**Dual-arm glass panel handling robot: product brief**

**Who and why**
- We build and service inspection lines for display-glass makers.
- Operators judge bare sheets under lamps. Sheets this size can't be turned by hand without breakage and dust.
- We need 20 robots a year. Our own fitters install and repair them on site.

**What it handles**
- Sheets of 1850 × 1500 × 0.7 mm, laid down and fetched by a transfer fork 20 mm thick.
- Bolt-on holders or carriers up to 1900 mm square. Payload is 200 kg, centred in the sheet's plane.
- Light must pass through the sheet, with as little shadow from behind as possible.

**Motion**
- Hand-over: sheet level, 1.4 m above the floor, its middle 1.4 m in front of the traverse line.
- Inspection: about 1.9 m up, tilting ±140° from level at 60°/s.
- Traverse: ±600 mm at 500 mm/s.
- Arm joints: 50°/s.
- Repeatability: ±0.5 mm.

**Site**
- Cleanroom class 10, 0 to 40 °C.
- Bay 5.0 m wide along the traverse, for everything that moves.
- At most 3.5 m front to back on the floor. The load may swing out beyond that.
- At most 4200 kg without payload.
- Floors aren't flat. Our anchors are M16.

**Services**
- 220 V, 8 kVA averaged over a cycle, 30 kVA at peak.
- Vacuum 0.6 bar below the room, by 6 mm tube.
- Exhaust by 25 mm hose.
- The control cabinet stands apart and isn't part of this job.

**Safety**
- Loss of power, or of one motor, must not let the load fall.
- A sheet stays held for 20 minutes after the vacuum supply or the power is lost.

**Design reasoning**

**What the load does to the arms**

The payload is 200 kg, and I expect about 150 kg for whatever holds it. One arm could carry that from the side, but half of a frame some 2.3 m wide then hangs off the wrist: 350 × 9.81 × 1.14 = 3.9 kN m of twist into every joint. A gantry avoids the twist but puts guides and grease above the glass, in the lamps' way. So I use two arms, one at each side, with the frame pivoted between them.

Each arm has a 780 mm lower arm and a 795 mm forearm on a shoulder 850 above the floor, which gives 1575 at full stretch. There, 175 kg a side makes 175 × 9.81 × 1.575 = 2.7 kN m. The arm's own iron brings it to about 5.5 kN m at the shoulder, and about 2.4 kN m at the elbow with the forearm level. These totals are estimates until the castings are weighed.

**Turning the joints**

A motor straight on a 99:1 shoulder reducer would need 5500 / (99 × 0.85) = 65 N m. A belt from 22 to 80 teeth makes the total 360:1, and a 6 kW motor of 19.1 N m then gives 19.1 × 360 × 0.85 = 5.8 kN m. At 50°/s it turns at its rated 3000 rpm. The cycloidal reducer is rated 4900 N m at 15 rpm, which is about 5830 N m at 8.3 rpm. Its own bearings carry the arm, and its hollow input passes the cables.

The elbow has two belt stages, 2 × 1.75, before 101:1. Its 3 kW motor gives 9.55 × 353 × 0.75 = 2.5 kN m. Both joints have only about 5% in hand at rated torque. On estimated loads that is too little to count on, so it stays open: the arms' masses must be summed from the model, and larger motors chosen if the margin goes.

A motor's own brake is useless once its belt breaks, so a second brake sits on each reducer's input. They hold 90 × 99 = 8.9 kN m and 40 × 101 = 4.0 kN m, so each arm keeps its own half of the load.

Tilt needs 200 × 9.81 × 0.075 = 147 N m, as the sheet lies 75 from the axis. Two tilt drives would fight through a stiff frame. So the left wrist alone has a frameless motor and a 160:1 strain wave reducer of 294 N m, with a brake that holds 4 × 160 = 640 N m. Its torque reacts on the left arm alone. With the forearm level and the payload standing on edge, the left elbow needs about 2.4 + 0.15 = 2.55 kN m, just over its rated torque but far under its peak of 4.0. The right wrist idles on a toroidal roller bearing that tilts and floats 6 each way, so width errors don't strain the arms.

**Traverse and base**

I budget 2800 kg for everything that travels and 900 kg for the base. A rack's teeth slide on each other in the open, so I choose a 40 × 20 ball screw, whose balls roll inside the nut. At 1500 rpm it gives 500 mm/s, and 11.5 N m makes 2π × 11.5 × 0.9 / 0.02 = 3250 N. The load's inertia, 3000 × (0.02 / 2π)² = 0.030 kg m², is about eleven times the rotor's, so I take a motor with a heavy rotor.

Two size 45 rails stand 700 apart. With the arms stretched forward the front one carries 14.7 + 11 / 0.7 = 30 kN on three blocks, each rated 77 kN. Four buffers at each end absorb 4 × 156 = 624 J. Load, screw and rotor bring about 445 J, and a motor still pushing at rated torque adds 3250 × 0.035 = 114 J. At its peak of 8100 N it would add 284 J, too much for them, so the overtravel switches must be shown to cut the drive in time, or the buffers must grow.

The base is a welded lattice of 76.2 square tube, 4140 × 3080, on 22 levelling feet, each beside a hole for an M16 anchor. The front feet stand 1394 forward, so even at full stretch the wrist is only 181 beyond them. The track beams are shimmed level on pads that stay as welded, which avoids machining a 4 m weldment.

A cast pedestal carries a box beam, 406 × 190 with 25.4 walls, and the shoulder motors lie inside it. Their hatches are the beam's weak place. Taken as an open section there, 5.5 kN m gives about 32 MPa. Mild steel yields in shear at about 135, but fatigue at the hatches' corners is still to be worked out, and the twist must be measured under load.

**Lines without loose cables**

The elbow reducer's input is filled by its drive shaft, so the wrist's lines can't pass there. Loops hung along the arms would shed dust. Instead, a passive linkage of hollow links (500, 355 and 900 long) runs behind each arm and carries the lines from shoulder to wrist. Its three pivots have hollow pins on taper roller bearings. Every line through the shoulder can be parted there, so the endless belt can be changed.

Belt cases, arms and beam are drawn inward to the exhaust hose. The reducers are sealed, and the cable carriers are closed.

**Holding glass with light behind it**

The frame is 2280 square, of aluminium extrusion 70 × 110. That leaves 2140 between members, so a 1900 carrier has 120 a side for its lugs. Carriers bolt to 36 M8 threads in a ledge; ten of these hold the ribs for bare sheets when no carrier is on. With 1000 N spread along one rail it sags about 0.5 mm.

For bare sheets, five clear acrylic ribs carry 25 suction cups. The cups hold the sheet 35 above the rim, so the 20 fork can lay it down, sink and draw back. Between 20 °C and either limit, a rib's 2106 between screws changes about 2 mm against the aluminium. One end therefore has a slot with 3.2 of play each way.

Each cup holds 491 mm² × 0.06 N/mm² = 29 N. Two separate circuits feed alternate ribs, and the smaller one alone holds 290 N against the sheet's 47 N. Each rail's hollow is a 9.7 l tank behind a check valve, with a latching valve to its cups. At an assumed leak of 0.1 l a minute, falling from 0.6 to 0.2 bar takes 9.7 × 0.4 / 0.1 = 39 minutes, and 0.2 bar still holds the sheet.

Bevelled stops guide the sheet across its 1500 only. Along its 1850 I rely on the fork.

**Making and building 20 a year**

The arm pieces are symmetric, so one pattern serves left and right, at 40 castings a year. Sand-cast ductile iron suits that and gives closed hollow shapes for the lines. Stress doesn't decide the walls: at x = 410 the forearm sees 1717 N × 0.385 m = 0.66 kN m on a section modulus of 187 cm³, under 4 MPa. Sheet covers and thinner plates are laser-cut, the thickest plates flame-cut, shafts and pins turned, and the frame sawn from one extrusion.

The lattice is welded from the middle outward. Track, carriage and screw follow, then the beam, already bolted to its pedestal. Each shoulder is built on the bench with reducer, brake, belt and motor, and a ground shim brings both shoulder axes into one line. Arms, linkages, frame and ribs go on last. A gauge pin in notches sets the joints' zeros. In service, an arm's motor comes out through its hatch or with the belt case, and the elbow's belts are set through plugged holes.

**Check against the brief**

- **Traverse:** met, with 608 each way to the buffers and 500 mm/s at the motor's rated 1500 rpm.
- **Payload, arm speeds and tilt speed:** not shown yet. The thin arm margins above rest on estimates, and tilt needs 1600 rpm from a motor whose rated speed must still be specified. At the left elbow, with the forearm level and the payload on edge, the motor draws on peak torque, so its mean torque over the cycle must be worked out and its heating tested.
- **Hand-over:** met. The shoulder stands at about −2° and the elbow at 140°.
- **Tilt ±140° at 1.9 m:** met with the wrist 1000 in front of the shoulder. The frame's corner swings on 1142 and clears the shoulder housings by about 100. Lower down or further in it would strike, and only the controller's safety-rated limits prevent that. Shoulder, elbow and tilt have no mechanical stops. With the elbow nearly shut, the linkage would also come down on the base above 70° at the shoulder. This stays open until a risk assessment clears those limits or stops are added.
- **Carrier size and fork:** met, with 2140 between members and 35 under the sheet.
- **Bay width:** met. The belt covers' caps reach 1585 from the carriage's middle, so 4457 in all with the buffers pressed home.
- **Floor depth, uneven floors and anchors:** met, at 3080, with levelling feet and M16 holes.
- **Mass:** not shown. The base as drawn comes to about 1040 kg, over its share of 900, which makes 3840 with my budget for the rest. That is only 360 under the limit of 4200, so the travelling pieces must be added up, then weighed.
- **Load held without power or one motor:** met by the brakes, with 8.9 kN m against about 5.7 at the shoulder, 4.0 against 2.6 at the elbow, and 640 N m against 147 at the tilt.
- **Sheet held 20 minutes:** to be tested, since the leak is assumed.
- **Repeatability ±0.5:** to be tested. One arcminute of lost motion at the shoulder is already 0.46 mm at the wrist, and one at the elbow adds 0.23, so the reducers' lost motion must first be specified and summed.
- **Class 10, shadow and the full temperature range:** to be tested. The ball screw and the rails have no covers, and must get them if the particle count fails.
- **Supply:** to be tested on the real cycle. Lifting at full stretch and speed takes 2 × 5500 × 0.87 = 9.6 kW at the joints, so it can only be a short peak. All joints at peak torque and full speed would take 32 kW, over the 30 kVA allowed, so the controller must cap their sum.
- **Vacuum and exhaust connections:** met, at 6 and 25 mm.

design.py (build123d, millimetres) builds the pieces and their assembly, and ends with product, the parts list, where each made piece names the folder of its shop programs. Its other words: bodies: what moves as one, the first standing still; joins: how the copies of a body hold; joints: a tree, each at 0 in the pose drawn; stops: copies that meet at the end of a range; loops: pins that close a linkage; couples: gears, screws, belts and cables; cables: drawn only; order: each copy with the way it comes from, and how far; show: about six seconds of the product at work; yearly: how many are made in a year; spec: the ratings, loads, sizes and flows of such a product; drives: what moves each axis; tools: tool points with their payload; tolerances: datums, sizes and fits that matter, by piece. Part 1 of 6:

FILE: design.py
"""A piece of an arm is built with X along the link and Z along its joint axes, pointing outboard.
Every link is symmetric about its XZ plane, so the left and the right arm share their pieces."""

import math
from collections import defaultdict
from functools import cache
from typing import NamedTuple

from build123d import *


# ---------------------------------------------------------------- modelling aids
UP = (Align.CENTER, Align.CENTER, Align.MIN)
CUT = Mode.SUBTRACT
ORIGIN = [(0, 0)]
DRAFT, CORE_BLEND, BOSS_BLEND = 1.5, 5, 3  # of all sand castings: degrees, and radii inside and outside

LEAD_IN = 0.8
GAUGE_PIN, NOTCH_LENGTH, NOTCH_DEPTH = 10, 40, 8

# Metric screws: coarse pitch, tap drill, clearance hole, counterbore, head diameter, hexagon key.
SCREWS = {3: (0.5, 2.5, 3.4, 6.5, 5.5, 2.5), 4: (0.7, 3.3, 4.5, 8, 7, 3), 5: (0.8, 4.2, 5.5, 10, 8.5, 4),
          6: (1, 5, 6.6, 11, 10, 5), 8: (1.25, 6.8, 9, 15, 13, 6), 10: (1.5, 8.5, 11, 18, 16, 8),
          12: (1.75, 10.2, 13.5, 20, 18, 10), 16: (2, 14, 17.5, 26, 24, 14), 20: (2.5, 17.5, 22, 33, 30, 17)}


class Holes(NamedTuple):
    """Like holes that start on one face, whose normal points out of the metal."""
    on: Plane
    at: list
    d: float
    depth: float
    kind: str = "drilled"  # or "tapped", "reamed"
    through: bool = True
    sink: tuple = (0, 0)  # counterbore: diameter, depth
    pitch: float = 0

    @property
    def drill(self):
        if self.kind != "tapped":
            return self.d
        return SCREWS[self.d][1] if self.pitch == SCREWS[self.d][0] else self.d - self.pitch

    @property
    def drill_depth(self):
        return self.depth + (3 * self.pitch if self.kind == "tapped" and not self.through else 0)


class Seat(NamedTuple):
    """A bored seat or recess, square to Z."""
    x: float
    d: float
    z0: float
    z1: float
    lead: int = 0  # a lead-in at z0 (-1) or at z1 (1)

    @property
    def mouth(self):
        return self.z1 if self.lead > 0 else self.z0


class Notches(NamedTuple):
    """Mastering notches round an axis. A gauge pin drops into those of two links when their joint stands at a known angle."""
    x: float
    radius: float  # to the pin's middle
    angles: tuple
    face: float
    floor: float


class Turned(NamedTuple):
    """A round piece along Z, as steps of (diameter, from, to)."""
    outside: list
    inside: list = []
    grooves: list = []
    edge: float = 0.5  # chamfer of every outside corner


class Key(NamedTuple):
    """A DIN 6885 A key in its shaft."""
    width: float
    height: float
    length: float
    depth: float
    shaft: float
    z: float


class Bearing(NamedTuple):
    bore: float
    outside: float
    width: float
    shoulder: float  # the inner ring's outside
    balls: float = 0  # the outside of the row of balls, where it is drawn


def sin(angle):
    return math.sin(math.radians(angle))


def cos(angle):
    return math.cos(math.radians(angle))


def tan(angle):
    return math.tan(math.radians(angle))


def top(z):
    return Plane.XY.offset(z)


def under(z):
    return Plane((0, 0, z), (1, 0, 0), (0, 0, -1))


def ring(circle, count, start=0.0, x=0.0):
    return [(x + circle / 2 * cos(start + 360 * k / count), circle / 2 * sin(start + 360 * k / count)) for k in range(count)]


def grid(xs, ys):
    return [(x, y) for x in xs for y in ys]


def both(*values):
    return [sign * value for value in values for sign in (-1, 1)]


def tapped(on, at, size, depth, through=False, pitch=0):
    return Holes(on, at, size, depth, "tapped", through, pitch=pitch or SCREWS[size][0])


def clear(on, at, size, depth, sink=0):
    return Holes(on, at, SCREWS[size][2], depth, sink=(SCREWS[size][3], sink) if sink else (0, 0))


def dowelled(on, at, d, depth, through=False):
    return Holes(on, at, d, depth, "reamed", through)


def tooling(z1, z0, at):
    """Holes by which a large piece is screwed to the machine's table. In use the exhaust draws air in through them."""
    return Holes(top(z1), at, 8, z1 - z0)


def disc(d, z0, z1, at=ORIGIN, mode=Mode.ADD):
    with Locations(*[(x, y, z0) for x, y in at]):
        Cylinder(d / 2, z1 - z0, align=UP, mode=mode)


def block(x0, x1, y0, y1, z0, z1, mode=Mode.ADD):
    with Locations(((x0 + x1) / 2, (y0 + y1) / 2, z0)):
        Box(abs(x1 - x0), abs(y1 - y0), z1 - z0, align=UP, mode=mode)


def drill(*patterns):
    for holes in patterns:
        steps = [(holes.d, holes.depth), holes.sink, (holes.drill, holes.drill_depth if holes.drill_depth > holes.depth else 0)]
        for d, depth in steps:
            if depth:
                with Locations(*[holes.on.location * Pos(x, y, -depth) for x, y in holes.at]):
                    Cylinder(d / 2, depth + 0.5, align=UP, mode=CUT)


def bore(*seats):
    for seat in seats:
        disc(seat.d, seat.z0, seat.z1, [(seat.x, 0)], CUT)
        if seat.lead:
            with Locations(Plane((seat.x, 0, seat.mouth), (1, 0, 0), (0, 0, -seat.lead))):
                Cone(seat.d / 2 + LEAD_IN, seat.d / 2, LEAD_IN, align=UP, mode=CUT)


def contour(shape):
    """The half section of a round piece as (radius, z), counter-clockwise, with its corners chamfered."""
    low, high = shape.outside[0][1], shape.outside[-1][2]
    inside = list(shape.inside) or [(0, low, high)]
    corners = [(d / 2, z) for d, *ends in shape.outside for z in ends] + [(d / 2, z) for d, *ends in inside for z in ends][::-1]
    points = []
    for a, b, c in zip(corners[-1:] + corners, corners, corners[1:] + corners[:1]):
        bend = (b[0] - a[0]) * (c[1] - b[1]) - (b[1] - a[1]) * (c[0] - b[0])
        size = min(shape.edge, 0.4 * math.dist(a, b), 0.4 * math.dist(b, c)) if bend > 0 and b[0] else 0
        points += [tuple(v + (w - v) * size / math.dist(b, end) for v, w in zip(b, end)) for end in (a, c)] if size else [b]
    return points


def half_section(points):
    with BuildSketch(Plane.XZ, mode=Mode.PRIVATE) as section:
        Polygon(*points, align=None)
    return section.sketch


def turn(shape):
    revolve(half_section(contour(shape)), Axis.Z)
    for d, z0, z1 in shape.grooves:
        wall = next((w for w, a, b in shape.outside if a <= z0 < b and 0 < w - d < 8), 0)
        wall = wall + 1 if wall else next(w for w, a, b in shape.inside if a <= z0 < b) - 1
        low, high = sorted((d / 2, wall / 2))
        revolve(half_section([(low, z0), (high, z0), (high, z1), (low, z1)]), Axis.Z, mode=CUT)


def turned_piece(shape, *patterns):
    with BuildPart() as piece:
        turn(shape)
        drill(*patterns)
    return piece.part


def plate_piece(outline, thickness, *patterns):
    with BuildPart() as piece:
        extrude(outline, thickness, dir=(0, 0, 1))
        drill(*patterns)
    return piece.part


def oval(x0, r0, x1, r1):
    """Two circles on the X axis and their tangents."""
    lean = math.degrees(math.asin((r1 - r0) / (x1 - x0)))
    a, b = (x0 - r0 * sin(lean), r0 * cos(lean)), (x1 - r1 * sin(lean), r1 * cos(lean))
    with BuildSketch() as sketch:
        with BuildLine():
            Line(a, b)
            ThreePointArc(b, (x1 + r1, 0), (b[0], -b[1]))
            Line((b[0], -b[1]), (a[0], -a[1]))
            ThreePointArc((a[0], -a[1]), (x0 - r0, 0), a)
        make_face()
    return sketch.sketch


def rounded(width, height, radius):
    with BuildSketch() as sketch:
        RectangleRounded(width, height, radius)
    return sketch.sketch


def dowel_slot(spot, d, angle):
    """Takes the second of two dowels, and lies along the line between them."""
    with BuildSketch() as sketch:
        with Locations(spot):
            SlotOverall(d + 2, d, angle)
    return sketch.sketch


def notch_outline(notches, angle):
    with BuildSketch() as sketch:
        with Locations(Pos(notches.x, 0) * Rot(0, 0, angle) * Pos(notches.radius + (NOTCH_LENGTH - GAUGE_PIN) / 2, 0)):
            SlotOverall(NOTCH_LENGTH, GAUGE_PIN)
    return sketch.sketch


def notch(*patterns):
    for notches in patterns:
        for angle in notches.angles:
            extrude(top(notches.floor) * notch_outline(notches, angle), NOTCH_DEPTH + 1, dir=(0, 0, notches.face - notches.floor), mode=CUT)


def round_plate(d):
    with BuildSketch() as sketch:
        Circle(d / 2)
    return sketch.sketch


def drafted(outline, z0, z1, mode=Mode.ADD):
    """A cast body from z0 to z1 that narrows on its way. outline(inset) gives its section."""
    inset = abs(z1 - z0) * tan(DRAFT)
    loft([top(z0) * outline(0).face(), top(z1) * outline(inset).face()], ruled=True, mode=mode)


def cushion(outline, z0, z1, radius, x=0.0):
    """A part of a core, rounded so that it leaves fillets in the casting."""
    with BuildPart() as body:
        extrude(Pos(x, 0, z0) * outline, z1 - z0, dir=(0, 0, 1))
        fillet(body.edges().filter_by(Plane.XY), radius)
    return body.part


def boss_roots(body, x, d):
    """The edges where a shank meets a round boss."""
    on_boss = [edge for edge in body.edges() if all(abs(math.hypot(p.X - x, p.Y) - d / 2) < 0.05 for p in edge.positions([0, 0.3, 1]))]
    return [edge for edge in on_boss if edge.geom_type not in (GeomType.CIRCLE, GeomType.LINE) or edge.geom_type == GeomType.LINE and abs(edge.center().Y) > 1]


def smooth(rows, step=35):
    """Rows at even steps along X, on curves that pass through the given ones and never overshoot them."""
    rates = [[(v - u) / (b[0] - a[0]) for u, v in zip(a, b)] for a, b in zip(rows, rows[1:])]
    slopes = [rates[0], *([2 * p * q / (p + q) if p * q > 0 else 0 for p, q in zip(a, b)] for a, b in zip(rates, rates[1:])), rates[-1]]
    count, result = round((rows[-1][0] - rows[0][0]) / step), []
    for i in range(count + 1):
        x = rows[0][0] + (rows[-1][0] - rows[0][0]) * i / count
        k = max(j for j in range(len(rows) - 1) if rows[j][0] <= x)
        h = rows[k + 1][0] - rows[k][0]
        t = (x - rows[k][0]) / h
        result.append([(1 + 2 * t) * (1 - t) ** 2 * a + t * (1 - t) ** 2 * h * p + t * t * (3 - 2 * t) * b + t * t * (t - 1) * h * q
                       for a, b, p, q in zip(rows[k], rows[k + 1], slopes[k], slopes[k + 1])])
    return result


def shank_section(x, half, z0, z1, corner):
    """A box section, crowned for its draft from the parting at Y = 0."""
    lean = half * tan(DRAFT)
    with BuildSketch(Plane.YZ.offset(x)) as section:
        Polygon((0, z0), (half, z0 + lean), (half, z1 - lean), (0, z1), (-half, z1 - lean), (-half, z0 + lean), align=None)
        fillet([v for v in section.vertices() if abs(v.X) > 1], corner)
    return section.sketch.face()


@cache
def shank(rows, corner, step=35):
    """The body of an arm through rows of (x, half width, inner face, outer face)."""
    with BuildPart() as body:
        loft([shank_section(*row, corner) for row in smooth(rows, step)])
    return body.part


def bent_strip(points, thickness, radius):
    """The section of bent sheet: points run along its inside or underside, with the metal on their left."""
    turns = [Vector(*b) - Vector(*a) for a, b in zip(points, points[1:])]
    normals = [Vector(-t.Y, t.X).normalized() * thickness for t in turns]
    far = [Vector(*p) + n for p, n in zip(points, [normals[0], *(a + b for a, b in zip(normals, normals[1:])), normals[-1]])]
    with BuildSketch() as strip:
        Polygon(*points, *[(p.X, p.Y) for p in far[::-1]], align=None)
        for k in range(1, len(points) - 1):
            left = turns[k - 1].cross(turns[k]).Z > 0
            for point, r in ((Vector(*points[k]), radius + thickness * left), (far[k], radius + thickness * (not left))):
                fillet(strip.vertices().sort_by_distance(point)[0], r)
    return strip.sketch


SHOULDER_HEIGHT = 850
LOWER_ARM = 780  # shoulder to elbow
FOREARM = 795  # elbow to wrist
REAR_LINK, REAR_CRANK, UPPER_LINK = 500, 355, 900  # the passive linkage that carries the lines to the wrist
REAR_KINK = 10  # between rear link and crank
ELBOW_ANGLE = 63  # between lower arm and forearm
TILT = 54.5  # of the frame, from level
X_TRAVEL, SWITCH_TRIP, OVERTRAVEL = 600, 3, 8  # each way; how far past it the switches trip and the buffers are met
J1_RANGE = (-10, 90)  # from level, upward
ELBOW_RANGE = (31, 189)
TILT_RANGE = 140  # each way from level
PAYLOAD = 200

PLAY, WIDE_PLAY = 0.04, 0.2  # off the diameter of a pilot in a bored seat, and of a large one in a milled seat
TIGHT, CUP_TIGHT = 0.01, 0.04  # interference of a ground bearing journal (k5), and of a taper bearing's cup (P7)
WASHER, SET_SCREW, SET_SCREW_LENGTH = 2, 6, 10

# Faces across the robot, as distances from its middle.
FRAME_X = 1140  # the frame's sides
POST_X = 1125  # the shoulder housing's inner face
LOWER_ARM_X = 1329  # the inner face of the lower arm's hub
FOREARM_X = 1333  # the inner face of the forearm's hub
CRANK_X = 1393  # the rear crank's outer face
UPPER_LINK_X = 1399
REAR_LINK_X = 1480

# ---------------------------------------------------------------- lattice base, of square tube
BASE_LENGTH, BASE_DEPTH = 4140, 3080
TUBE, TUBE_WALL, TUBE_CORNER = 76.2, 4.76, 9.5
BASE_TOP = 81  # the tubes stand clear of the floor on levelling feet
SHORT_TIE = 304.8
BAY = SHORT_TIE + TUBE
RIM_X, RIM_Y = (BASE_LENGTH - TUBE) / 2, (BASE_DEPTH - TUBE) / 2
RAIL_Y, FOOT_PAD = 350, 140
STRINGER_Y = (BAY - RIM_Y, 2 * BAY - RIM_Y, RAIL_Y + TUBE + FOOT_PAD, RIM_Y - BAY)
CROSS_X = (RIM_X - 2 * BAY, RIM_X - BAY)
FRONT_TIE_X, REAR_TIE_X, SIDE_TIE_Y = 500, 1390, -130
TRACK_TIE_X = CROSS_X[0] / 2  # ties run right under the track, and lead its load to feet outside the rails
STRINGER = BASE_LENGTH - 2 * TUBE
BEARER = TRACK_TIE_X - TUBE  # under the track
LONG_TIE = STRINGER_Y[2] - STRINGER_Y[1] - TUBE
MIDDLE_TIE = STRINGER_Y[3] - STRINGER_Y[2] - TUBE
TUBE_VENT = [Holes(under(-TUBE / 2), ORIGIN, 6, TUBE_WALL)]  # lets the air out in welding

PAD_PLATE, FOOT_PAD_CLIP = 19.05, 14
FOOT_THREAD = tapped(top(PAD_PLATE), ORIGIN, 20, PAD_PLATE, True)
ANCHOR_HOLE = clear(top(PAD_PLATE), [(42, 0)], 16, PAD_PLATE)  # for an M16 floor anchor
PAD_Z, FOOT_STUD = 36, 78

# ---------------------------------------------------------------- traverse
TRACK_LENGTH, TRACK_WIDTH, TRACK_HEIGHT = 2180, 146.05, 50.8
TRACK_PAD_LENGTH, TRACK_PAD_WIDTH = 120, 156
TRACK_SHIM = 2.28  # nominal: the pads stay as welded, and each shim is picked from a set with foils until both rails lie in one plane
TRACK_PAD_X = (-900, -450, 0, 450, 900)
TRACK_BOLT_Y = 56
TRACK_TOP = BASE_TOP + PAD_PLATE + TRACK_SHIM + TRACK_HEIGHT
RAIL_SLOT, RAIL_SLOT_DEPTH = 50, 2  # one flank is the rail's reference shoulder
# Profile rail 45 with flanged blocks, to ISO 12090
RAIL_LENGTH, RAIL_WIDTH, RAIL_WAIST, RAIL_HEIGHT, RAIL_PITCH, RAIL_SCREWS = 1976, 45, 34, 38, 105, 19
BLOCK_TOP, BLOCK_GAP, BLOCK_WIDTH, BLOCK_BODY, BLOCK_FLANGE, BLOCK_LENGTH, BLOCK_STEEL = 60, 9.5, 120, 86, 22, 140, 97
BLOCK_X = (-260, 0, 260)
RAIL_BASE = TRACK_TOP - RAIL_SLOT_DEPTH
RAIL_POINTS = [((k - (RAIL_SCREWS - 1) / 2) * RAIL_PITCH, 0) for k in range(RAIL_SCREWS)]
RAIL_HOLES = clear(top(RAIL_HEIGHT), RAIL_POINTS, 12, RAIL_HEIGHT, 17)
BLOCK_THREADS = tapped(top(BLOCK_TOP), grid(both(40), both(50)), 12, BLOCK_FLANGE, True)
# A striker straddles the rail ahead of each outer block, and meets two buffers
STRIKER_PLATE, STRIKER_WIDTH, STRIKER_HEIGHT, STRIKER_NOTCH, STRIKER_BRIDGE = 31.75, 150, 52, 52, 18
STRIKER_X = BLOCK_X[-1] + BLOCK_LENGTH / 2 + 4
# Four buffers take 625 J, against 445 J of carriage, load, screw and rotor at full speed, and 115 J more if the motor still drives.
BUFFER_D, BUFFER_LENGTH, BUFFER_HEIGHT, BUFFER_STUD, BUFFER_Y = 50, 50, 28, 15, 50
STRIKER_THREADS = tapped(Plane((0, 0, STRIKER_PLATE / 2), (1, 0, 0), (0, 1, 0)), grid(both(BUFFER_Y), [0]), 12, 23)
STOP_LENGTH, STOP_WIDTH, STOP_HEIGHT = 50.8, 152.4, 56
STOP_X = X_TRAVEL + OVERTRAVEL + STRIKER_X + STRIKER_PLATE + BUFFER_LENGTH + STOP_LENGTH / 2
STOP_BOLT_X, STOP_BOLT_Y = 6, 50
STOP_HOLES = clear(top(STOP_HEIGHT), grid([STOP_BOLT_X], both(STOP_BOLT_Y)), 12, STOP_HEIGHT, 24)
BUFFER_THREADS = tapped(Plane((-STOP_LENGTH / 2, 0, BUFFER_HEIGHT), (0, 1, 0), (-1, 0, 0)), grid(both(BUFFER_Y), [0]), 8, BUFFER_STUD + 1)
TRACK_PAD_THREADS = tapped(top(PAD_PLATE), grid([0], both(TRACK_BOLT_Y)), 16, PAD_PLATE, True)
TRACK_SHIM_HOLES = clear(top(TRACK_SHIM), TRACK_PAD_THREADS.at, 16, TRACK_SHIM)
TRACK_HOLES = clear(top(0), grid(TRACK_PAD_X, both(TRACK_BOLT_Y)), 16, TRACK_HEIGHT, 19)
RAIL_THREADS = tapped(top(-RAIL_SLOT_DEPTH), RAIL_POINTS, 12, 23)
STOP_THREADS = tapped(top(0), grid(both(STOP_X + STOP_BOLT_X), both(STOP_BOLT_Y)), 12, 22)
END_PLATE_HEIGHT, END_PLATE, END_BOLT_Y = 63.5, 25.4, 22
END_PLATE_HOLES = clear(top(END_PLATE), grid(both(RAIL_Y - END_BOLT_Y, RAIL_Y + END_BOLT_Y), [-TRACK_HEIGHT / 2]), 12, END_PLATE, 13)
END_THREADS = [tapped(Plane((end * TRACK_LENGTH / 2, 0, -TRACK_HEIGHT / 2), (0, 1, 0), (end, 0, 0)), grid(both(END_BOLT_Y), [0]), 12, 22) for end in (-1, 1)]
RAIL_SLOT_Y = (RAIL_WIDTH - RAIL_SLOT) / 2

# Ball screw 40 x 20 between two bulkheads, which hang by milled ears under the track beams and are tightened with the nut run up to them
SCREW_HEIGHT, SCREW_D, SCREW_LEAD = 140, 40, 20
BULKHEAD_X, BULKHEAD_PLATE, BULKHEAD_SEAT = 692, 38.1, 37
BULKHEAD_HALF, BULKHEAD_DEPTH, BULKHEAD_SLOPE = 310, 118, [(235, -46), (115, 66)]
EAR_FROM, EAR_TOP = 272, TRACK_TOP - TRACK_HEIGHT - SCREW_HEIGHT
EAR_THREADS = tapped(Plane((0, EAR_TOP, BULKHEAD_PLATE / 2), (1, 0, 0), (0, 1, 0)), grid(both(RAIL_Y - TRACK_BOLT_Y), [0]), 16, 27)
EAR_HOLES = TRACK_HOLES._replace(at=grid(both(BULKHEAD_X + BULKHEAD_PLATE / 2), [-TRACK_BOLT_Y]))
SUPPORT_D, SUPPORT_PILOT, SUPPORT_BOLTS = 136, 100, ring(118, 4, 45)
BULKHEAD_SEATS = [Seat(0, SUPPORT_D + 4, BULKHEAD_SEAT, BULKHEAD_PLATE), Seat(0, SUPPORT_PILOT, 0, BULKHEAD_SEAT, 1)]
BULKHEAD_HOLES = clear(under(0), SUPPORT_BOLTS, 8, BULKHEAD_PLATE)
BULKHEAD_DRAINS = clear(top(BULKHEAD_PLATE), grid(both(150), [-70]), 8, BULKHEAD_PLATE)  # they also hold it for boring
SUPPORT_X = BULKHEAD_X + BULKHEAD_SEAT
SCREW_END = SUPPORT_X - 20
DRIVE_FLANGE_D, DRIVE_FLAT = 172, 68.5  # the flat lets the carriage pass over the motor's flange
DRIVE_HOUSING = Turned([(SUPPORT_PILOT - PLAY, -20, 0), (SUPPORT_D, 0, 110), (DRIVE_FLANGE_D, 110, 130)], [(62, -20, -5), (55, -5, 5), (62, 5, 20), (95, 20, 125), (110, 125, 130)])
DRIVE_HOUSING_THREADS = tapped(under(0), SUPPORT_BOLTS, 8, 15)
# Between the support bearings' inner rings, and ground to the length of the housing's land: the lock nut clamps solid metal, and the pair has its maker's preload
BEARING_SPACER = Turned([(40, *DRIVE_HOUSING.inside[1][1:])], [(30.1, *DRIVE_HOUSING.inside[1][1:])], edge=0.3)
COUPLING_WINDOW = Holes(Plane((0, SUPPORT_D / 2, 76), (1, 0, 0), (0, 1, 0)), ORIGIN, 50, 32)
TAIL_HOUSING = Turned([(SUPPORT_PILOT - PLAY, -20, 0), (SUPPORT_D, 0, 14)], [(62, -20, 4), (40, 4, 14)])
TAIL_HOUSING_THREADS = tapped(top(14), SUPPORT_BOLTS, 8, 14, True)
BALL_SCREW = Turned([(30 + TIGHT, -SCREW_END - 21, -SCREW_END), (SCREW_D, -SCREW_END, SCREW_END), (30, SCREW_END, SCREW_END + 56), (25, SCREW_END + 56, SCREW_END + 91)],
                    grooves=[(28.6, -SCREW_END - 17.6, -SCREW_END - 16)])
BALL_NUT = Turned([(63, -86, 0), (93, 0, 14)], [(SCREW_D, -86, 14)])
NUT_BOLTS = [(39 * cos(a), 39 * sin(a)) for a in (-45, 0, 45, 135, 180, 225)]
NUT_HOLES = clear(top(14), NUT_BOLTS, 8, 14)
# The grease port is in the flange's rim between two bolts, so that elbow and tube clear the bulkhead and its screws with the buffers pressed home
NUT_PORT_ANGLE, NUT_PORT_Z = 202.5, 8
NUT_PORT = tapped(Plane.YZ.rotated((0, 0, NUT_PORT_ANGLE)).offset(BALL_NUT.outside[1][0] / 2), [(0, NUT_PORT_Z)], 6, 7)
SUPPORT_BEARING, TAIL_BEARING = Bearing(30, 62, 15, 44, 52), Bearing(30, 62, 16, 40, 54)
SCREW_KEY, COUPLING_Z = Key(8, 7, 20, 4, 25, SCREW_END + 78), SCREW_END + 66
COUPLING = Turned([(63, 0, 24), (57, 24, 40), (63, 40, 64)], [(25, 0, 31), (24, 31, 64)])

CARRIAGE_BASE = RAIL_BASE + BLOCK_TOP
BRACKET_WIDTH, BRACKET_BAR, BRACKET_LENGTH, BRACKET_STOCK = 200, 120.65, 69.85, 1.5
BRACKET_TOP = CARRIAGE_BASE - SCREW_HEIGHT
BRACKET_SEAT = BRACKET_LENGTH / 2 - 1
BRACKET_SEATS = [Seat(0, 98, BRACKET_SEAT, BRACKET_LENGTH / 2), Seat(0, 64, -BRACKET_LENGTH / 2, BRACKET_SEAT, 1)]  # the nut finds its place on the screw before it is bolted
BRACKET_BOLTS = grid(both(19), both(72))
NUT_THREADS = tapped(top(BRACKET_SEAT), NUT_BOLTS, 8, 15)
BRACKET_THREADS = tapped(Plane((0, BRACKET_TOP, 0), (0, 0, 1), (0, 1, 0)), BRACKET_BOLTS, 12, 23)

# ---------------------------------------------------------------- carriage, pedestal and beam
CARRIAGE_LENGTH, CARRIAGE_WIDTH, CARRIAGE_STOCK, CARRIAGE_PLATE, CARRIAGE_CORNER = 920, 830, 50.8, 50, 20
DECK = CARRIAGE_BASE + CARRIAGE_PLATE
PEDESTAL_PILOT = Seat(0, 190, CARRIAGE_PLATE - 5, CARRIAGE_PLATE, 1)
FOOT_BOLTS, HEAD_BOLTS = ring(232, 12, 15), ring(396, 12, 15)
CLOCKING_D, CLOCKING_DEPTH, FOOT_DOWEL_AT, HEAD_DOWEL_AT = 10, 13, (150, 0), (198, 0)  # a dowel in a radial slot clocks each end of the pedestal
FOOT_SLOT, HEAD_SLOT = (dowel_slot(spot, CLOCKING_D, 0) for spot in (FOOT_DOWEL_AT, HEAD_DOWEL_AT))
FOOT_DOWEL, HEAD_DOWEL = (dowelled(under(0), [spot], CLOCKING_D, 12) for spot in (FOOT_DOWEL_AT, HEAD_DOWEL_AT))
BLOCK_HOLES = clear(top(CARRIAGE_PLATE), [(x + u, y + v) for x, y in grid(BLOCK_X, both(RAIL_Y)) for u, v in BLOCK_THREADS.at], 12, CARRIAGE_PLATE, 15)
BRACKET_HOLES = clear(top(PEDESTAL_PILOT.z0), BRACKET_BOLTS, 12, PEDESTAL_PILOT.z0, 15)
STRIKER_HOLES = clear(top(CARRIAGE_PLATE), grid(both(STRIKER_X + STRIKER_PLATE / 2), both(RAIL_Y - BUFFER_Y, RAIL_Y + BUFFER_Y)), 12, CARRIAGE_PLATE, 15)
CARRIAGE_EYES = tapped(top(CARRIAGE_PLATE), grid(both(410), both(215)), 12, CARRIAGE_PLATE, True)  # for eye bolts
PEDESTAL_THREADS = tapped(top(CARRIAGE_PLATE), FOOT_BOLTS, 16, 27)
# Grease nipples in the carriage's edges: six lead to the port in each block's top, and one by a tube to the ball nut
BLOCK_PORT_X, GREASE_PORT, GREASE_WAY, GREASE_Z, NUT_LINE_X, NUT_LINE_INSET = 58, 4, 7, 20, 130, 17
GREASE_X = [x - BLOCK_PORT_X if x > 0 else x + BLOCK_PORT_X for x in BLOCK_X]
FRONT_EDGE, REAR_EDGE = (Plane((0, y, GREASE_Z), (1, 0, 0), (0, y, 0)) for y in both(CARRIAGE_WIDTH / 2))
NIPPLE_THREADS = [tapped(edge, grid(xs, [0]), 8, 8, pitch=1) for edge, xs in ((FRONT_EDGE, [*GREASE_X, NUT_LINE_X]), (REAR_EDGE, GREASE_X))]
GREASE_WAYS = [*[Holes(edge, grid(GREASE_X, [0]), GREASE_WAY, CARRIAGE_WIDTH / 2 - RAIL_Y + 5, through=False) for edge in (FRONT_EDGE, REAR_EDGE)],
               Holes(FRONT_EDGE, [(NUT_LINE_X, 0)], GREASE_WAY, NUT_LINE_INSET + 5, through=False), Holes(under(0), grid(GREASE_X, both(RAIL_Y)), GREASE_PORT, GREASE_Z, through=False)]
NUT_LINE_THREAD = tapped(under(0), [(NUT_LINE_X, CARRIAGE_WIDTH / 2 - NUT_LINE_INSET)], NUT_PORT.d, GREASE_Z - 3)

# The overtravel switches look up at the carriage plate, whose edge passes over them
SWITCH_LENGTH, SWITCH_GAP, SWITCH_Y, SWITCH_NUT, SWITCH_BRACKET = 100, 2, 180, 6, 4.76
SWITCH_X = X_TRAVEL + SWITCH_TRIP + CARRIAGE_LENGTH / 2
SWITCH_BRACKET_THREADS = tapped(Plane((SWITCH_Y, 0, END_PLATE / 2), (0, 0, 1), (0, 1, 0)), grid([0], both(15)), 6, 13)
SWITCH_HOLE = Holes(top(SWITCH_BRACKET), [(SWITCH_X - (TRACK_LENGTH + END_PLATE) / 2, 0)], 12.5, SWITCH_BRACKET)

BEAM_WIDTH, BEAM_HEIGHT, BEAM_WALL, BEAM_CORNER = 406.4, 190.5, 25.4, 35
BEAM_Z = 562  # its middle
FLANGE_PLATE, FLANGE_THICKNESS, FLANGE_WINDOW = 31.75, 31, (270, 139)
SHIM_PLATE, SHOULDER_SHIM = 4.76, 4  # nominal: ground to the welded beam's measured length and lean, so that both J1 axes are one line
BEAM_HALF = POST_X - SHOULDER_SHIM - FLANGE_THICKNESS
POST_BOLTS = grid((-50, 0, 50), both(168))  # up from the beam's middle, across
POST_DOWELS = grid([75], both(160))
FLANGE_THREADS = tapped(top(FLANGE_THICKNESS), POST_BOLTS, 16, FLANGE_THICKNESS, True)
FLANGE_DOWELS = dowelled(top(FLANGE_THICKNESS), POST_DOWELS, 10, 16)
SHIM_HOLES = [clear(top(SHOULDER_SHIM), POST_BOLTS, 16, SHOULDER_SHIM), clear(top(SHOULDER_SHIM), POST_DOWELS, 10, SHOULDER_SHIM)]
BEAM_PAD_D, BEAM_PAD_PLATE, BEAM_PAD_THICKNESS, BEAM_PAD_PILOT = 440, 25.4, 24, 304
BEAM_PAD = Turned([(BEAM_PAD_D, 0, BEAM_PAD_THICKNESS)], [(BEAM_PAD_PILOT, 0, 6), (BEAM_PAD_PILOT - 8, 6, BEAM_PAD_THICKNESS)], edge=0.3)
BEAM_PAD_THREADS = tapped(top(BEAM_PAD_THICKNESS), HEAD_BOLTS, 16, BEAM_PAD_THICKNESS, True)
BEAM_CABLE_X, FEEDER_X, FEEDER_Z, PORT = 45, -990, 540, 50
BEAM_HOLES = [Holes(under(-BEAM_HEIGHT / 2), grid(both(BEAM_CABLE_X), [0]), PORT, BEAM_WALL),
              Holes(Plane((0, BEAM_WIDTH / 2, FEEDER_Z - BEAM_Z), (1, 0, 0), (0, 1, 0)), [(FEEDER_X, 0)], PORT, BEAM_WALL)]
# A long key reaches the screws of the pedestal's foot and of the nut bracket through both walls, under a round cover
KEY_HOLES = [Holes(face, FOOT_BOLTS + BRACKET_BOLTS, 25, BEAM_WALL) for face in (top(BEAM_HEIGHT / 2), under(-BEAM_HEIGHT / 2))]
ROUND_COVER_D, ROUND_COVER_BOLTS = 284, ring(262, 6)
BEAM_COVER_THREADS = tapped(top(BEAM_HEIGHT / 2), ROUND_COVER_BOLTS, 5, 11)
HATCH_X, HATCH, HATCH_CORNER, HATCH_LAP = 862, (390, 262), 20, 22  # a J1 motor is set, and lifted out with its plate, through it
HATCH_SCREWS = grid((-180, 0, 180), both(HATCH[1] / 2 + 12))
BEAM_TOOLING = tooling(BEAM_HEIGHT / 2, -BEAM_HEIGHT / 2, grid(both(HATCH_X - HATCH[0] / 2 - 12), both(90)))  # under the covers' edges
HATCH_THREADS = tapped(top(BEAM_HEIGHT / 2), [(x + u, v) for x in both(HATCH_X) for u, v in HATCH_SCREWS], 5, 11)

PEDESTAL_HEIGHT = BEAM_Z - BEAM_HEIGHT / 2 - BEAM_PAD_THICKNESS - DECK
PEDESTAL_NECK, PEDESTAL_ROOM, PEDESTAL_FOOT, PEDESTAL_HEAD = 340, 280, 34, 30
PEDESTAL = Turned([(PEDESTAL_PILOT.d - WIDE_PLAY, -4, 0), (PEDESTAL_NECK, 0, PEDESTAL_HEIGHT - PEDESTAL_HEAD), (BEAM_PAD_D, PEDESTAL_HEIGHT - PEDESTAL_HEAD, PEDESTAL_HEIGHT),
                   (BEAM_PAD_PILOT - WIDE_PLAY, PEDESTAL_HEIGHT, PEDESTAL_HEIGHT + 4)], [(166, -4, PEDESTAL_HEIGHT + 4)], edge=1)
FOOT_HOLES = clear(top(PEDESTAL_FOOT), FOOT_BOLTS, 16, PEDESTAL_FOOT, 3)
HEAD_HOLES = clear(under(PEDESTAL_HEIGHT - PEDESTAL_HEAD), HEAD_BOLTS, 16, PEDESTAL_HEAD)
PEDESTAL_PORT_Z = 82
PEDESTAL_PORTS = Holes(Plane((0, PEDESTAL_NECK / 2, PEDESTAL_PORT_Z), (1, 0, 0), (0, 1, 0)), grid(both(BEAM_CABLE_X), [0]), PORT, 56)  # for the cables
# A split grip closes each port round its cables: place outward and upward, and diameter
PORT_GRIP_Y, PORT_LINES = 147, {"J1 power": (-8, 8, 20), "J2 power": (13, 6, 13), "J1 encoder": (-7, -14, 7), "J2 encoder": (8, -13, 6)}

# Exhaust: the beam is a plenum that draws the arms' dust inward. A feeder leads back from it to the duct, whose plugs come out for cleaning.
DUCT, DUCT_WALL, DUCT_CORNER, DUCT_FROM, DUCT_TO = 88.9, 3.175, 6, -1305, -940  # the duct ends inboard of the linkage's sweep
DUCT_Y, DUCT_Z, DUCT_LENGTH, HOSE_X, HOSE_D = STRINGER_Y[2], FEEDER_Z - DUCT, DUCT_TO - DUCT_FROM, -1155, 25
FEEDER_LENGTH = DUCT_Y + DUCT / 2 - BEAM_WIDTH / 2
FEEDER_PORT = Holes(under(-DUCT / 2), [((FEEDER_LENGTH - DUCT) / 2, 0)], PORT, DUCT_WALL)
DUCT_PORT = Holes(top(DUCT / 2), [(FEEDER_X - DUCT_FROM - DUCT_LENGTH / 2, 0)], PORT, DUCT_WALL)
DUCT_OUTLET = Holes(under(-DUCT / 2), [(HOSE_X - DUCT_FROM - DUCT_LENGTH / 2, 0)], 32.5, DUCT_WALL)
CONDUIT, CONDUIT_WALL, CONDUIT_FROM, CONDUIT_TO, CONDUIT_Y, CONDUIT_Z = 25.4, 1.587, 90, 980, 228, 692
CONDUIT_BRACKET_X, CONDUIT_BRACKET_PLATE, CONDUIT_BRACKET_DROP = (170, 860), 9.53, 150

# ---------------------------------------------------------------- servo motors with brake and absolute encoder
class Motor(NamedTuple):
    frame: float
    length: float
    pilot: float
    circle: float
    shaft: float
    shaft_length: float
    plug: float = 22


BIG_MOTOR = Motor(130, 315, 110, 145, 28, 56, 28)  # IEC 60072 flange F145
SMALL_MOTOR = Motor(100, 220, 95, 115, 24, 40)  # IEC 60072 flange F115
TRACK_MOTOR = Motor(130, 207, 110, 145, 24, 40)  # IEC 60072 flange F145; its heavy rotor is a tenth of the inertia that it drives
MOTOR_FLANGE, ENCODER_CAP, ENCODER_CAP_D, PLUG_Y, PLUG_END = 12, 38, 58, 17, 46
MOTOR_KEYS = {BIG_MOTOR: Key(8, 7, 32, 4, 28, 37), SMALL_MOTOR: Key(8, 7, 20, 4, 24, 28), TRACK_MOTOR: Key(8, 7, 20, 4, 24, 28)}


def motor_bolts(motor, x=0.0):
    return ring(motor.circle, 4, 45, x)


def motor_holes(motor):
    return clear(under(-MOTOR_FLANGE), motor_bolts(motor), 8, MOTOR_FLANGE)


X_MOTOR_THREADS = tapped(top(DRIVE_HOUSING.outside[-1][2]), motor_bolts(TRACK_MOTOR), 8, 20, True)

# ---------------------------------------------------------------- toothed belts, 8 mm pitch
BELT_PITCH, BELT_BACK, BELT_LAND, TOOTH_DEPTH, TOOTH_WIDTH, PULLEY_FLANGE = 8, 1.6, 0.7, 3.2, 4.8, 1.5
ROLLER_D, ROLLER_WIDTH, ROLLER_BORE, ROLLER_THROW, ROLLER_FOOT = 52, 25, 36, 8, 3.5  # an eccentric tensioner


def pulley_radius(teeth):
    return teeth * BELT_PITCH / (2 * math.pi) - BELT_LAND


class BeltStage(NamedTuple):
    small: int
    large: int
    teeth: int
    width: float
    push: float = 0  # how far a tensioner presses one run in
    shift: float = 0  # and how far past that run's middle

    @property
    def radii(self):
        return [n * BELT_PITCH / (2 * math.pi) for n in (self.small, self.large)]

    @property
    def centres(self):
        (r1, r2), distance = self.radii, self.teeth * BELT_PITCH / 2
        for _ in range(30):
            a = math.asin((r2 - r1) / distance)
            distance = (self.teeth * BELT_PITCH - 2 * self.push ** 2 / distance - r1 * (math.pi - 2 * a) - r2 * (math.pi + 2 * a)) / (2 * math.cos(a))
        return round(distance, 1)

    @property
    def pulley_width(self):
        return self.width + 2 + 2 * PULLEY_FLANGE

    @property
    def lean(self):
        return math.degrees(math.asin((self.radii[1] - self.radii[0]) / self.centres))

    def by_roller(self, along=0.0):
        """The tensioner's middle, or a point beside it along the run, seen from the small pulley."""
        s, n = self.centres * cos(self.lean) / 2 + self.shift + along, self.radii[0] + BELT_BACK + ROLLER_D / 2 - self.push
        return s * cos(self.lean) - n * sin(self.lean), s * sin(self.lean) + n * cos(self.lean)


SHOULDER_BELT, MOTOR_BELT, ELBOW_BELT = BeltStage(22, 80, 125, 30), BeltStage(22, 44, 97, 20, 9), BeltStage(32, 56, 82, 20, 8, 12)

# ---------------------------------------------------------------- cycloidal reducers, seat at z = 0
J1_RATIO, J2_RATIO, J1_PILOT, J2_PILOT = 99, 101, 284, 238
J1_CASE = Turned([(J1_PILOT - WIDE_PLAY, -40, 0), (340, 0, 28), (290, 28, 64)], [(251, -40, -20), (266, -20, 44), (251, 44, 64)])
J1_FACE, J1_INPUT_END = 72, -48
J1_OUTPUT_PILOT, J2_OUTPUT_PILOT = 250, 188
J1_OUTPUT = Turned([(250, -37, -19.9), (265.8, -19.9, 43.9), (J1_OUTPUT_PILOT - WIDE_PLAY, 43.9, J1_FACE)], [(91, -37, -10), (111, -10, 40), (91, 40, J1_FACE)])
J1_INPUT = Turned([(90, J1_INPUT_END, -9.9), (110.8, -9.9, 39.9), (90, 39.9, 70)], [(64, J1_INPUT_END, 70)])
J1_CASE_HOLES = clear(top(28), ring(314, 16, 11.25), 12, 28)
J1_OUTPUT_THREADS = tapped(top(J1_FACE), ring(200, 12, 15), 16, 26)
J1_INPUT_THREADS = tapped(under(J1_INPUT_END), ring(77, 6), 6, 14)
J1_CASE_THREADS = tapped(under(J1_CASE.outside[0][1]), ring(265, 8, 22.5), 6, 14)
J2_CASE = Turned([(J2_PILOT - WIDE_PLAY, -58, 0), (280, 0, 20), (228, 20, 36)], [(189, -58, -40), (208, -40, 20), (189, 20, 36)])
J2_FACE = 54
J2_OUTPUT = Turned([(188, -58, -39.9), (207.8, -39.9, 19.9), (J2_OUTPUT_PILOT - WIDE_PLAY, 19.9, J2_FACE)], [(0, -58, -42), (41, -42, -25), (61, -25, -5), (41, -5, J2_FACE)])
J2_INPUT = Turned([(40, -40, -24.9), (60.8, -24.9, -5.1), (40, -5.1, 51)], [(0, -40, -1), (24, -1, 51)])
J2_CASE_HOLES = clear(top(20), ring(260, 12, 15), 10, 20)
J2_OUTPUT_THREADS = tapped(top(J2_FACE), ring(146, 12, 15), 12, 20)

# ---------------------------------------------------------------- shoulder housing: X points up
POST_HALF, POST_LENGTH, POST_CROWN, POST_CORNER = 200, 200, 12, 22
POST_BOTTOM = BEAM_Z - BEAM_HEIGHT / 2 - SHOULDER_HEIGHT
POST_WALL, POST_LIP, POST_MOUTH, POST_FLOOR, POST_POCKET, POST_RING = 24, 18, 138, 18, 146, 392
POST_REDUCER_SEAT, POST_ROOM_TOP, POST_ROOM_BOTTOM = 168, 128, -186
POST_SEATS = [Seat(0, 344, POST_REDUCER_SEAT, POST_LENGTH), Seat(0, J1_PILOT, POST_ROOM_TOP - 8, POST_REDUCER_SEAT, 1)]
POST_THREADS = tapped(top(POST_REDUCER_SEAT), J1_CASE_HOLES.at, 12, 24)
POST_HOLES = clear(top(POST_LENGTH), [(BEAM_Z - SHOULDER_HEIGHT + x, y) for x, y in POST_BOLTS], 16, POST_LENGTH, 109)
POST_DOWEL_AT = (BEAM_Z - SHOULDER_HEIGHT + POST_DOWELS[0][0], POST_DOWELS[0][1])
POST_DOWEL_HOLE, POST_DOWEL_SLOT = dowelled(under(0), [POST_DOWEL_AT], FLANGE_DOWELS.d, 16), dowel_slot(POST_DOWEL_AT, FLANGE_DOWELS.d, 90)
POST_NOTCHES = Notches(0, 187, both(90), POST_LENGTH, POST_LENGTH - NOTCH_DEPTH)  # J1 is mastered with the lower arm level
POST_TOOLING = tooling(POST_LENGTH, POST_ROOM_TOP, grid([-180], both(50)))  # behind the lower arm's hub
J1_MOTOR_X, LEDGE_Z, LEDGE_BACK, LEDGE_Y, LEDGE_TOP, LEDGE_PAD = -SHOULDER_BELT.centres, 74, 104, 84, -216, (114, 30, 3)
MOTOR_PLATE, MOTOR_PLATE_SIZE, MOTOR_PLATE_BOLTS, MOTOR_PLATE_SLOT = 12.7, (132, 252), grid(both(42), both(106)), 17
LEDGE_THREADS = tapped(under(LEDGE_Z), [(J1_MOTOR_X + x, y) for x, y in MOTOR_PLATE_BOLTS], 10, 20)
MOTOR_PLATE_THREADS = tapped(top(MOTOR_PLATE), motor_bolts(BIG_MOTOR), 8, MOTOR_PLATE, True)
# Two screws, square to the housing's drafted underside, draw the motor plate down: they tighten the belt and keep it so
DRAW_Y, DRAW_Z, DRAW_WAY = 80, LEDGE_Z - MOTOR_PLATE / 2, (-cos(DRAFT), 0, sin(DRAFT))
DRAW_GAP = J1_MOTOR_X - MOTOR_PLATE_SIZE[0] / 2 - POST_BOTTOM - DRAW_Z * tan(DRAFT)
DRAW_HOLES = clear(Plane((POST_BOTTOM + DRAW_Z * tan(DRAFT), 0, DRAW_Z + DRAW_GAP * tan(DRAFT)), (0, 1, 0), DRAW_WAY), grid(both(DRAW_Y), [0]), 6, POST_FLOOR)
DRAW_THREADS = tapped(Plane((-MOTOR_PLATE_SIZE[0] / 2, 0, MOTOR_PLATE / 2), (0, 1, 0), DRAW_WAY), DRAW_HOLES.at, 6, 16)
# A spring-applied brake on the reducer's input holds the arm if the belt fails, and while it is changed. It stands on a plate on the
# reducer's case, inside the bell of the large pulley; the pulley's screws clamp its hub to the input. Both have z = 0 where they bear
BRAKE_PLATE_THICKNESS, J1_BRAKE_PILOT, J1_BRAKE_LENGTH, J1_BRAKE_HUB, LEAD_GROOVE = 11, 116, 40, 98, 5
BRAKE_PLATE_Z = POST_REDUCER_SEAT + J1_CASE.outside[0][1]
J1_BRAKE_Z = BRAKE_PLATE_Z - BRAKE_PLATE_THICKNESS
INPUT_FACE, BRAKE_HUB_END = POST_REDUCER_SEAT + J1_INPUT_END - J1_BRAKE_Z, -J1_BRAKE_LENGTH - 4
BRAKE_PLATE = Turned([(J1_PILOT - 2, -BRAKE_PLATE_THICKNESS, 0), (J1_CASE.inside[0][0] - PLAY, 0, 2)], [(J1_BRAKE_PILOT, -BRAKE_PLATE_THICKNESS, 2)])
J1_BRAKE = Turned([(170, -J1_BRAKE_LENGTH, 0), (J1_BRAKE_PILOT - PLAY, 0, LEAD_GROOVE)], [(102, -J1_BRAKE_LENGTH, -17), (134, -17, -9), (102, -9, LEAD_GROOVE)])
J1_BRAKE_DISC = Turned([(J1_BRAKE_HUB - PLAY, BRAKE_HUB_END, -16.9), (132, -16.9, -9.1), (J1_BRAKE_HUB, -9.1, INPUT_FACE + 2)],
                       [(64, BRAKE_HUB_END, INPUT_FACE), (J1_INPUT.outside[0][0] + PLAY, INPUT_FACE, INPUT_FACE + 2)])
BRAKE_PLATE_HOLES = clear(under(-BRAKE_PLATE_THICKNESS), J1_CASE_THREADS.at, 6, BRAKE_PLATE_THICKNESS, 6.5)
J1_BRAKE_HOLES = clear(under(-J1_BRAKE_LENGTH), ring(152, 6, 30), 6, J1_BRAKE_LENGTH, 11)
J1_BRAKE_THREADS = tapped(under(-BRAKE_PLATE_THICKNESS), J1_BRAKE_HOLES.at, 6, BRAKE_PLATE_THICKNESS + 2, True)
BRAKE_HUB_HOLES = clear(under(BRAKE_HUB_END), J1_INPUT_THREADS.at, 6, INPUT_FACE - BRAKE_HUB_END)

SHOULDER_PULLEY_Z, PULLEY_BELL, PULLEY_WEB = 80, (190, 176), 12  # inner side of both pulleys; the bell's outside and inside
PULLEY_SEAT = J1_BRAKE_Z + BRAKE_HUB_END - SHOULDER_PULLEY_Z
PULLEY_HOLES = clear(under(PULLEY_SEAT - PULLEY_WEB), J1_INPUT_THREADS.at, 6, PULLEY_WEB, 6.5)
COVER_SHEET, ARCH_HALF, ARCH_BOTTOM, ARCH_SCREW_Y = 3.04, 158, -190, 149
ARCH_SCREWS = grid((-165, -70), both(ARCH_SCREW_Y)) + [(POST_CROWN + ARCH_SCREW_Y * cos(a), ARCH_SCREW_Y * sin(a)) for a in both(25, 75)]
ARCH_THREADS = tapped(under(0), ARCH_SCREWS, 5, 11)
ARCH_HOLES = clear(top(COVER_SHEET), ARCH_SCREWS, 5, COVER_SHEET)
HATCH_HOLES = clear(top(COVER_SHEET), HATCH_SCREWS, 5, COVER_SHEET)
GROMMET_AT, GROMMET_HOLE, GROMMET_BORE = (-135, 65), 20, 15

# ---------------------------------------------------------------- lower arm
SHOULDER_HUB, SHOULDER_HUB_LENGTH, ELBOW_HUB, CHEEK = 400, 117, 316, 97
LOWER_ARM_ROWS = ((110, 166, 6, 112), (200, 148, 6, 112), (236, 140, 2, 112), (312, 130, -92, 113), (460, 126, -93, 113), (640, 136, -92, 113), (LOWER_ARM, 148, -92, 113))
LOWER_ARM_CAVITY = ((90, 138, 26, 93), (150, 136, 26, 93), (215, 125, 26, 93), (246, 118, 22, 93), (322, 110, -72, 94), (460, 106, -73, 94), (610, 114, -72, 94))
ARM_CORNER, ARM_WALL, FORK_FLOOR = 16, 19, -4
ROOT_NOSE, ROOT_NOSE_HALF, ROOT_START, ROOT_SLOPE = 456, 53, 236, 24  # the root slopes where the folded forearm lies on it
J1_OUTPUT_Z = POST_X + POST_REDUCER_SEAT + J1_FACE - LOWER_ARM_X
HUB_WEB, HUB_MOUTH, HUB_ROOM, HUB_LIP = J1_OUTPUT_Z + 27, 262, 344, 18
J2_SEAT = -34
COUNTER_X = LOWER_ARM - ELBOW_BELT.centres
J2_MOTOR_X = COUNTER_X - MOTOR_BELT.centres
MOTOR_PAD_D, MOTOR_PAD_Z, MOTOR_WINDOW, MOTOR_WINDOW_CORNER = 184, 129, 108, 10
PLUG_HATCH_X, PLUG_HATCH, PLUG_HATCH_PAD, PLUG_HATCH_BOLTS = J2_MOTOR_X - 32, 140, 172, ring(156, 6, 30)  # the elbow's motor is plugged in through it
AIR_WAY = Holes(top(MOTOR_PAD_Z), [(J2_MOTOR_X - 70, 0)], 20, 38)  # the exhaust draws the belt case's dust through it into the arm
LOWER_ARM_INNER_SEATS = [Seat(0, 348, 0, 9), Seat(0, 296, 9, 31), Seat(0, J1_OUTPUT_PILOT, 31, J1_OUTPUT_Z, -1), Seat(0, 58, J1_OUTPUT_Z, HUB_WEB),
                         Seat(LOWER_ARM, J2_PILOT + 4, -CHEEK, J2_SEAT - 51)]
LOWER_ARM_OUTER_SEATS = [Seat(0, HUB_MOUTH, SHOULDER_HUB_LENGTH - HUB_LIP - 3, SHOULDER_HUB_LENGTH, 1), Seat(0, 236, HUB_WEB, HUB_WEB + 4),
                         Seat(LOWER_ARM, 284, J2_SEAT, 0), Seat(LOWER_ARM, J2_PILOT, J2_SEAT - 51, J2_SEAT, 1)]
HUB_HOLES = clear(top(HUB_WEB), J1_OUTPUT_THREADS.at, 16, HUB_WEB - J1_OUTPUT_Z)
CABLE_TUBE_BOLTS, HUB_COVER_BOLTS = ring(78, 4, 45), ring(286, 8, 22.5)
CABLE_TUBE_THREADS = tapped(top(HUB_WEB), CABLE_TUBE_BOLTS, 5, 11)
HUB_COVER_THREADS = tapped(top(SHOULDER_HUB_LENGTH), HUB_COVER_BOLTS, 8, HUB_LIP + 1, True)
J2_THREADS = tapped(top(J2_SEAT), [(LOWER_ARM + x, y) for x, y in J2_CASE_HOLES.at], 10, 19)
ELBOW_COVER_THREADS = tapped(under(-CHEEK), [(LOWER_ARM + x, y) for x, y in ROUND_COVER_BOLTS], 5, 11)
PLUG_COVER_THREADS = tapped(under(-CHEEK), [(PLUG_HATCH_X + x, y) for x, y in PLUG_HATCH_BOLTS], 5, 11)
HUB_NOTCH, CHEEK_NOTCH = Notches(0, POST_NOTCHES.radius, [180], 0, NOTCH_DEPTH), Notches(LOWER_ARM, 152, [0], 0, -NOTCH_DEPTH)
LOWER_ARM_TOOLING = tooling(0, -CHEEK, grid((480, 585), both(60)))
CASE_BOLTS = grid([J2_MOTOR_X], both(71)) + grid([J2_MOTOR_X - 70], both(27))
CASE_DOWELS = grid([J2_MOTOR_X - 38], both(68))
CASE_THREADS = tapped(top(MOTOR_PAD_Z), CASE_BOLTS, 10, 18)
PAD_DOWELS = dowelled(top(MOTOR_PAD_Z), CASE_DOWELS, 8, 14)
CABLE_TUBE, CABLE_TUBE_WALL, CABLE_TUBE_LENGTH, CABLE_FLANGE = 57.15, 1.587, 212, 94  # keeps the lines off the reducer's fast input
J2_LINES, GRIP_Z, GRIP_LENGTH = [(-12, 13, PORT_LINES["J2 power"][2]), (-13, -15, PORT_LINES["J2 encoder"][2])], 16, 14  # place and diameter in the cable tube: power, encoder
CABLE_TUBE_HOLES = clear(top(COVER_SHEET), CABLE_TUBE_BOLTS, 5, COVER_SHEET)
ROUND_COVER_HOLES, PLUG_COVER_HOLES = (clear(top(COVER_SHEET), bolts, 5, COVER_SHEET) for bolts in (ROUND_COVER_BOLTS, PLUG_HATCH_BOLTS))

# ---------------------------------------------------------------- belt case of the elbow drive; z = 0 on the lower arm's pad
CASE_RADII, CASE_HEIGHT, CASE_WALL, CASE_UNDERSIDE, CASE_FLOOR = (100, 163), 71, 13, 2, 13
CASE_BOSS_D, BRAKE_PAD_D, CASE_BOSS_END, CASE_BOSS_TOP, CASE_COVER = 78, 152, -6, 38, 6.35
FIRST_BELT_Z, SECOND_BELT_Z = 15, 41  # inner sides of the pulleys
# One self-aligning bearing beside the pulley takes the belt's pull; the reducer's input steadies the shaft's short, greased far end
INPUT_BEARING, INPUT_BEARING_Z = Bearing(25, 52, 18, 33, 44), 16
INPUT_SHOULDER = INPUT_BEARING_Z + INPUT_BEARING.width
CASE_INNER_SEATS = [Seat(J2_MOTOR_X, SMALL_MOTOR.pilot, 0, 5, -1), Seat(LOWER_ARM, INPUT_BEARING.outside, CASE_BOSS_END, INPUT_SHOULDER, -1),
                    Seat(LOWER_ARM, 55, INPUT_BEARING_Z - 2.15, INPUT_BEARING_Z), Seat(LOWER_ARM, 45, INPUT_SHOULDER, CASE_BOSS_TOP)]
CASE_OUTER_SEATS = [Seat(J2_MOTOR_X, 80, 5, CASE_FLOOR), Seat(COUNTER_X, 37, 5, CASE_FLOOR, 1), Seat(COUNTER_X, 30, CASE_UNDERSIDE, 5)]
CASE_AIR_WAY = AIR_WAY._replace(on=top(CASE_FLOOR), depth=CASE_FLOOR)
CASE_HOLES = clear(top(CASE_FLOOR), CASE_BOLTS, 10, CASE_FLOOR, 2)
CASE_DOWEL_HOLE = dowelled(under(0), CASE_DOWELS[:1], PAD_DOWELS.d, CASE_FLOOR, True)
CASE_DOWEL_SLOT = dowel_slot(CASE_DOWELS[0], PAD_DOWELS.d, 90)
J2_MOTOR_THREADS = tapped(under(0), motor_bolts(SMALL_MOTOR, J2_MOTOR_X), 8, CASE_FLOOR, True)
CASE_TOOLING = tooling(CASE_FLOOR, 0, grid([560], both(64)) + grid((LOWER_ARM - 35, LOWER_ARM + 35), both(106)))
# A spring-applied brake on the input shaft holds the forearm if a belt fails, and while one is changed. It hangs under the case, in the forearm's hub
J2_BRAKE_LENGTH = 55
J2_BRAKE = Turned([(148, 0, J2_BRAKE_LENGTH)], [(43, 0, 10), (112, 10, 20), (43, 20, J2_BRAKE_LENGTH)])
J2_BRAKE_DISC = Turned([(42, 2, 10.1), (110, 10.1, 19.9), (42, 19.9, 30)], [(24, 2, 30)])
J2_BRAKE_HOLES = clear(top(J2_BRAKE_LENGTH), ring(132, 3), 6, J2_BRAKE_LENGTH, 7)
J2_BRAKE_THREADS = tapped(under(CASE_BOSS_END), [(LOWER_ARM + x, y) for x, y in J2_BRAKE_HOLES.at], 6, CASE_FLOOR - CASE_BOSS_END, True)
CASE_VENTS = Holes(top(CASE_FLOOR), grid([LOWER_ARM], both(84)), 12, CASE_FLOOR - CASE_UNDERSIDE)  # they vent the forearm's mouth, and the brake's lead passes one
LEAD_D, CLIP_REACH, CLIP_LEVEL, CLIP_LEG = 4, 11, 4.3, 1.8  # of a P-clip: its lead, where that lies from the screw, and its two legs' thickness
CASE_CLIP_THREADS = tapped(top(CASE_FLOOR), [(690, -94), (452, -69)], 5, CASE_FLOOR - CASE_UNDERSIDE, True)
BRAKE_BREAK_X = J2_MOTOR_X - 72  # the plug in the brake's lead, on the back of the plug cover
TENSIONED = [(MOTOR_BELT, J2_MOTOR_X, FIRST_BELT_Z), (ELBOW_BELT, COUNTER_X, SECOND_BELT_Z)]  # each belt, its small pulley's place and its level
ROLLER_POST_D, ROLLER_SPOT = 28, (32, 1.5)
ROLLER_THREADS = [tapped(top(z - ROLLER_FOOT + ROLLER_SPOT[1]), [(x + u, v)], 8, depth, through)._replace(sink=ROLLER_SPOT)
                  for (stage, x, z), depth, through in zip(TENSIONED, (CASE_FLOOR - CASE_UNDERSIDE, 14), (True, False)) for u, v in [stage.by_roller(ROLLER_THROW)]]
ROLLER_HOLE = clear(top(ROLLER_FOOT + ROLLER_WIDTH + 0.5), ORIGIN, 8, ROLLER_FOOT + ROLLER_WIDTH + 0.5, 8.5)
RIM_INSET = 7.5  # of the cover's screws


def rim_point(share, angle):
    """A point over the belt case's wall: round the motor's end at share 0, round the elbow's at 1."""
    radius = CASE_RADII[0] + share * (CASE_RADII[1] - CASE_RADII[0]) - RIM_INSET
    return J2_MOTOR_X + share * (LOWER_ARM - J2_MOTOR_X) + radius * cos(angle), radius * sin(angle)


CASE_FLANK = 90 + math.degrees(math.asin((CASE_RADII[1] - CASE_RADII[0]) / (LOWER_ARM - J2_MOTOR_X)))
RIM_SCREWS = [rim_point(share, a) for share, angles in ((0, 145), (0.2, CASE_FLANK), (0.6, CASE_FLANK), (1, CASE_FLANK), (1, 35)) for a in both(angles)]
RIM_DOWELS = [rim_point(0, 180), rim_point(1, 0)]
RIM_THREADS = tapped(top(CASE_HEIGHT), RIM_SCREWS, 5, 12)
RIM_DOWEL_HOLES = dowelled(top(CASE_HEIGHT), RIM_DOWELS, 5, 11)
CAP_PILOT, COUNTER_CAP_BOLTS, PULLEY_CAP_BOLTS = 90, ring(154, 4, 45), ring(124, 4, 45)
CASE_COVER_SEATS = [Seat(x, CAP_PILOT, 0, CASE_COVER, 1) for x in (COUNTER_X, J2_MOTOR_X)]
CASE_COVER_HOLES = clear(top(CASE_COVER), RIM_SCREWS, 5, CASE_COVER)
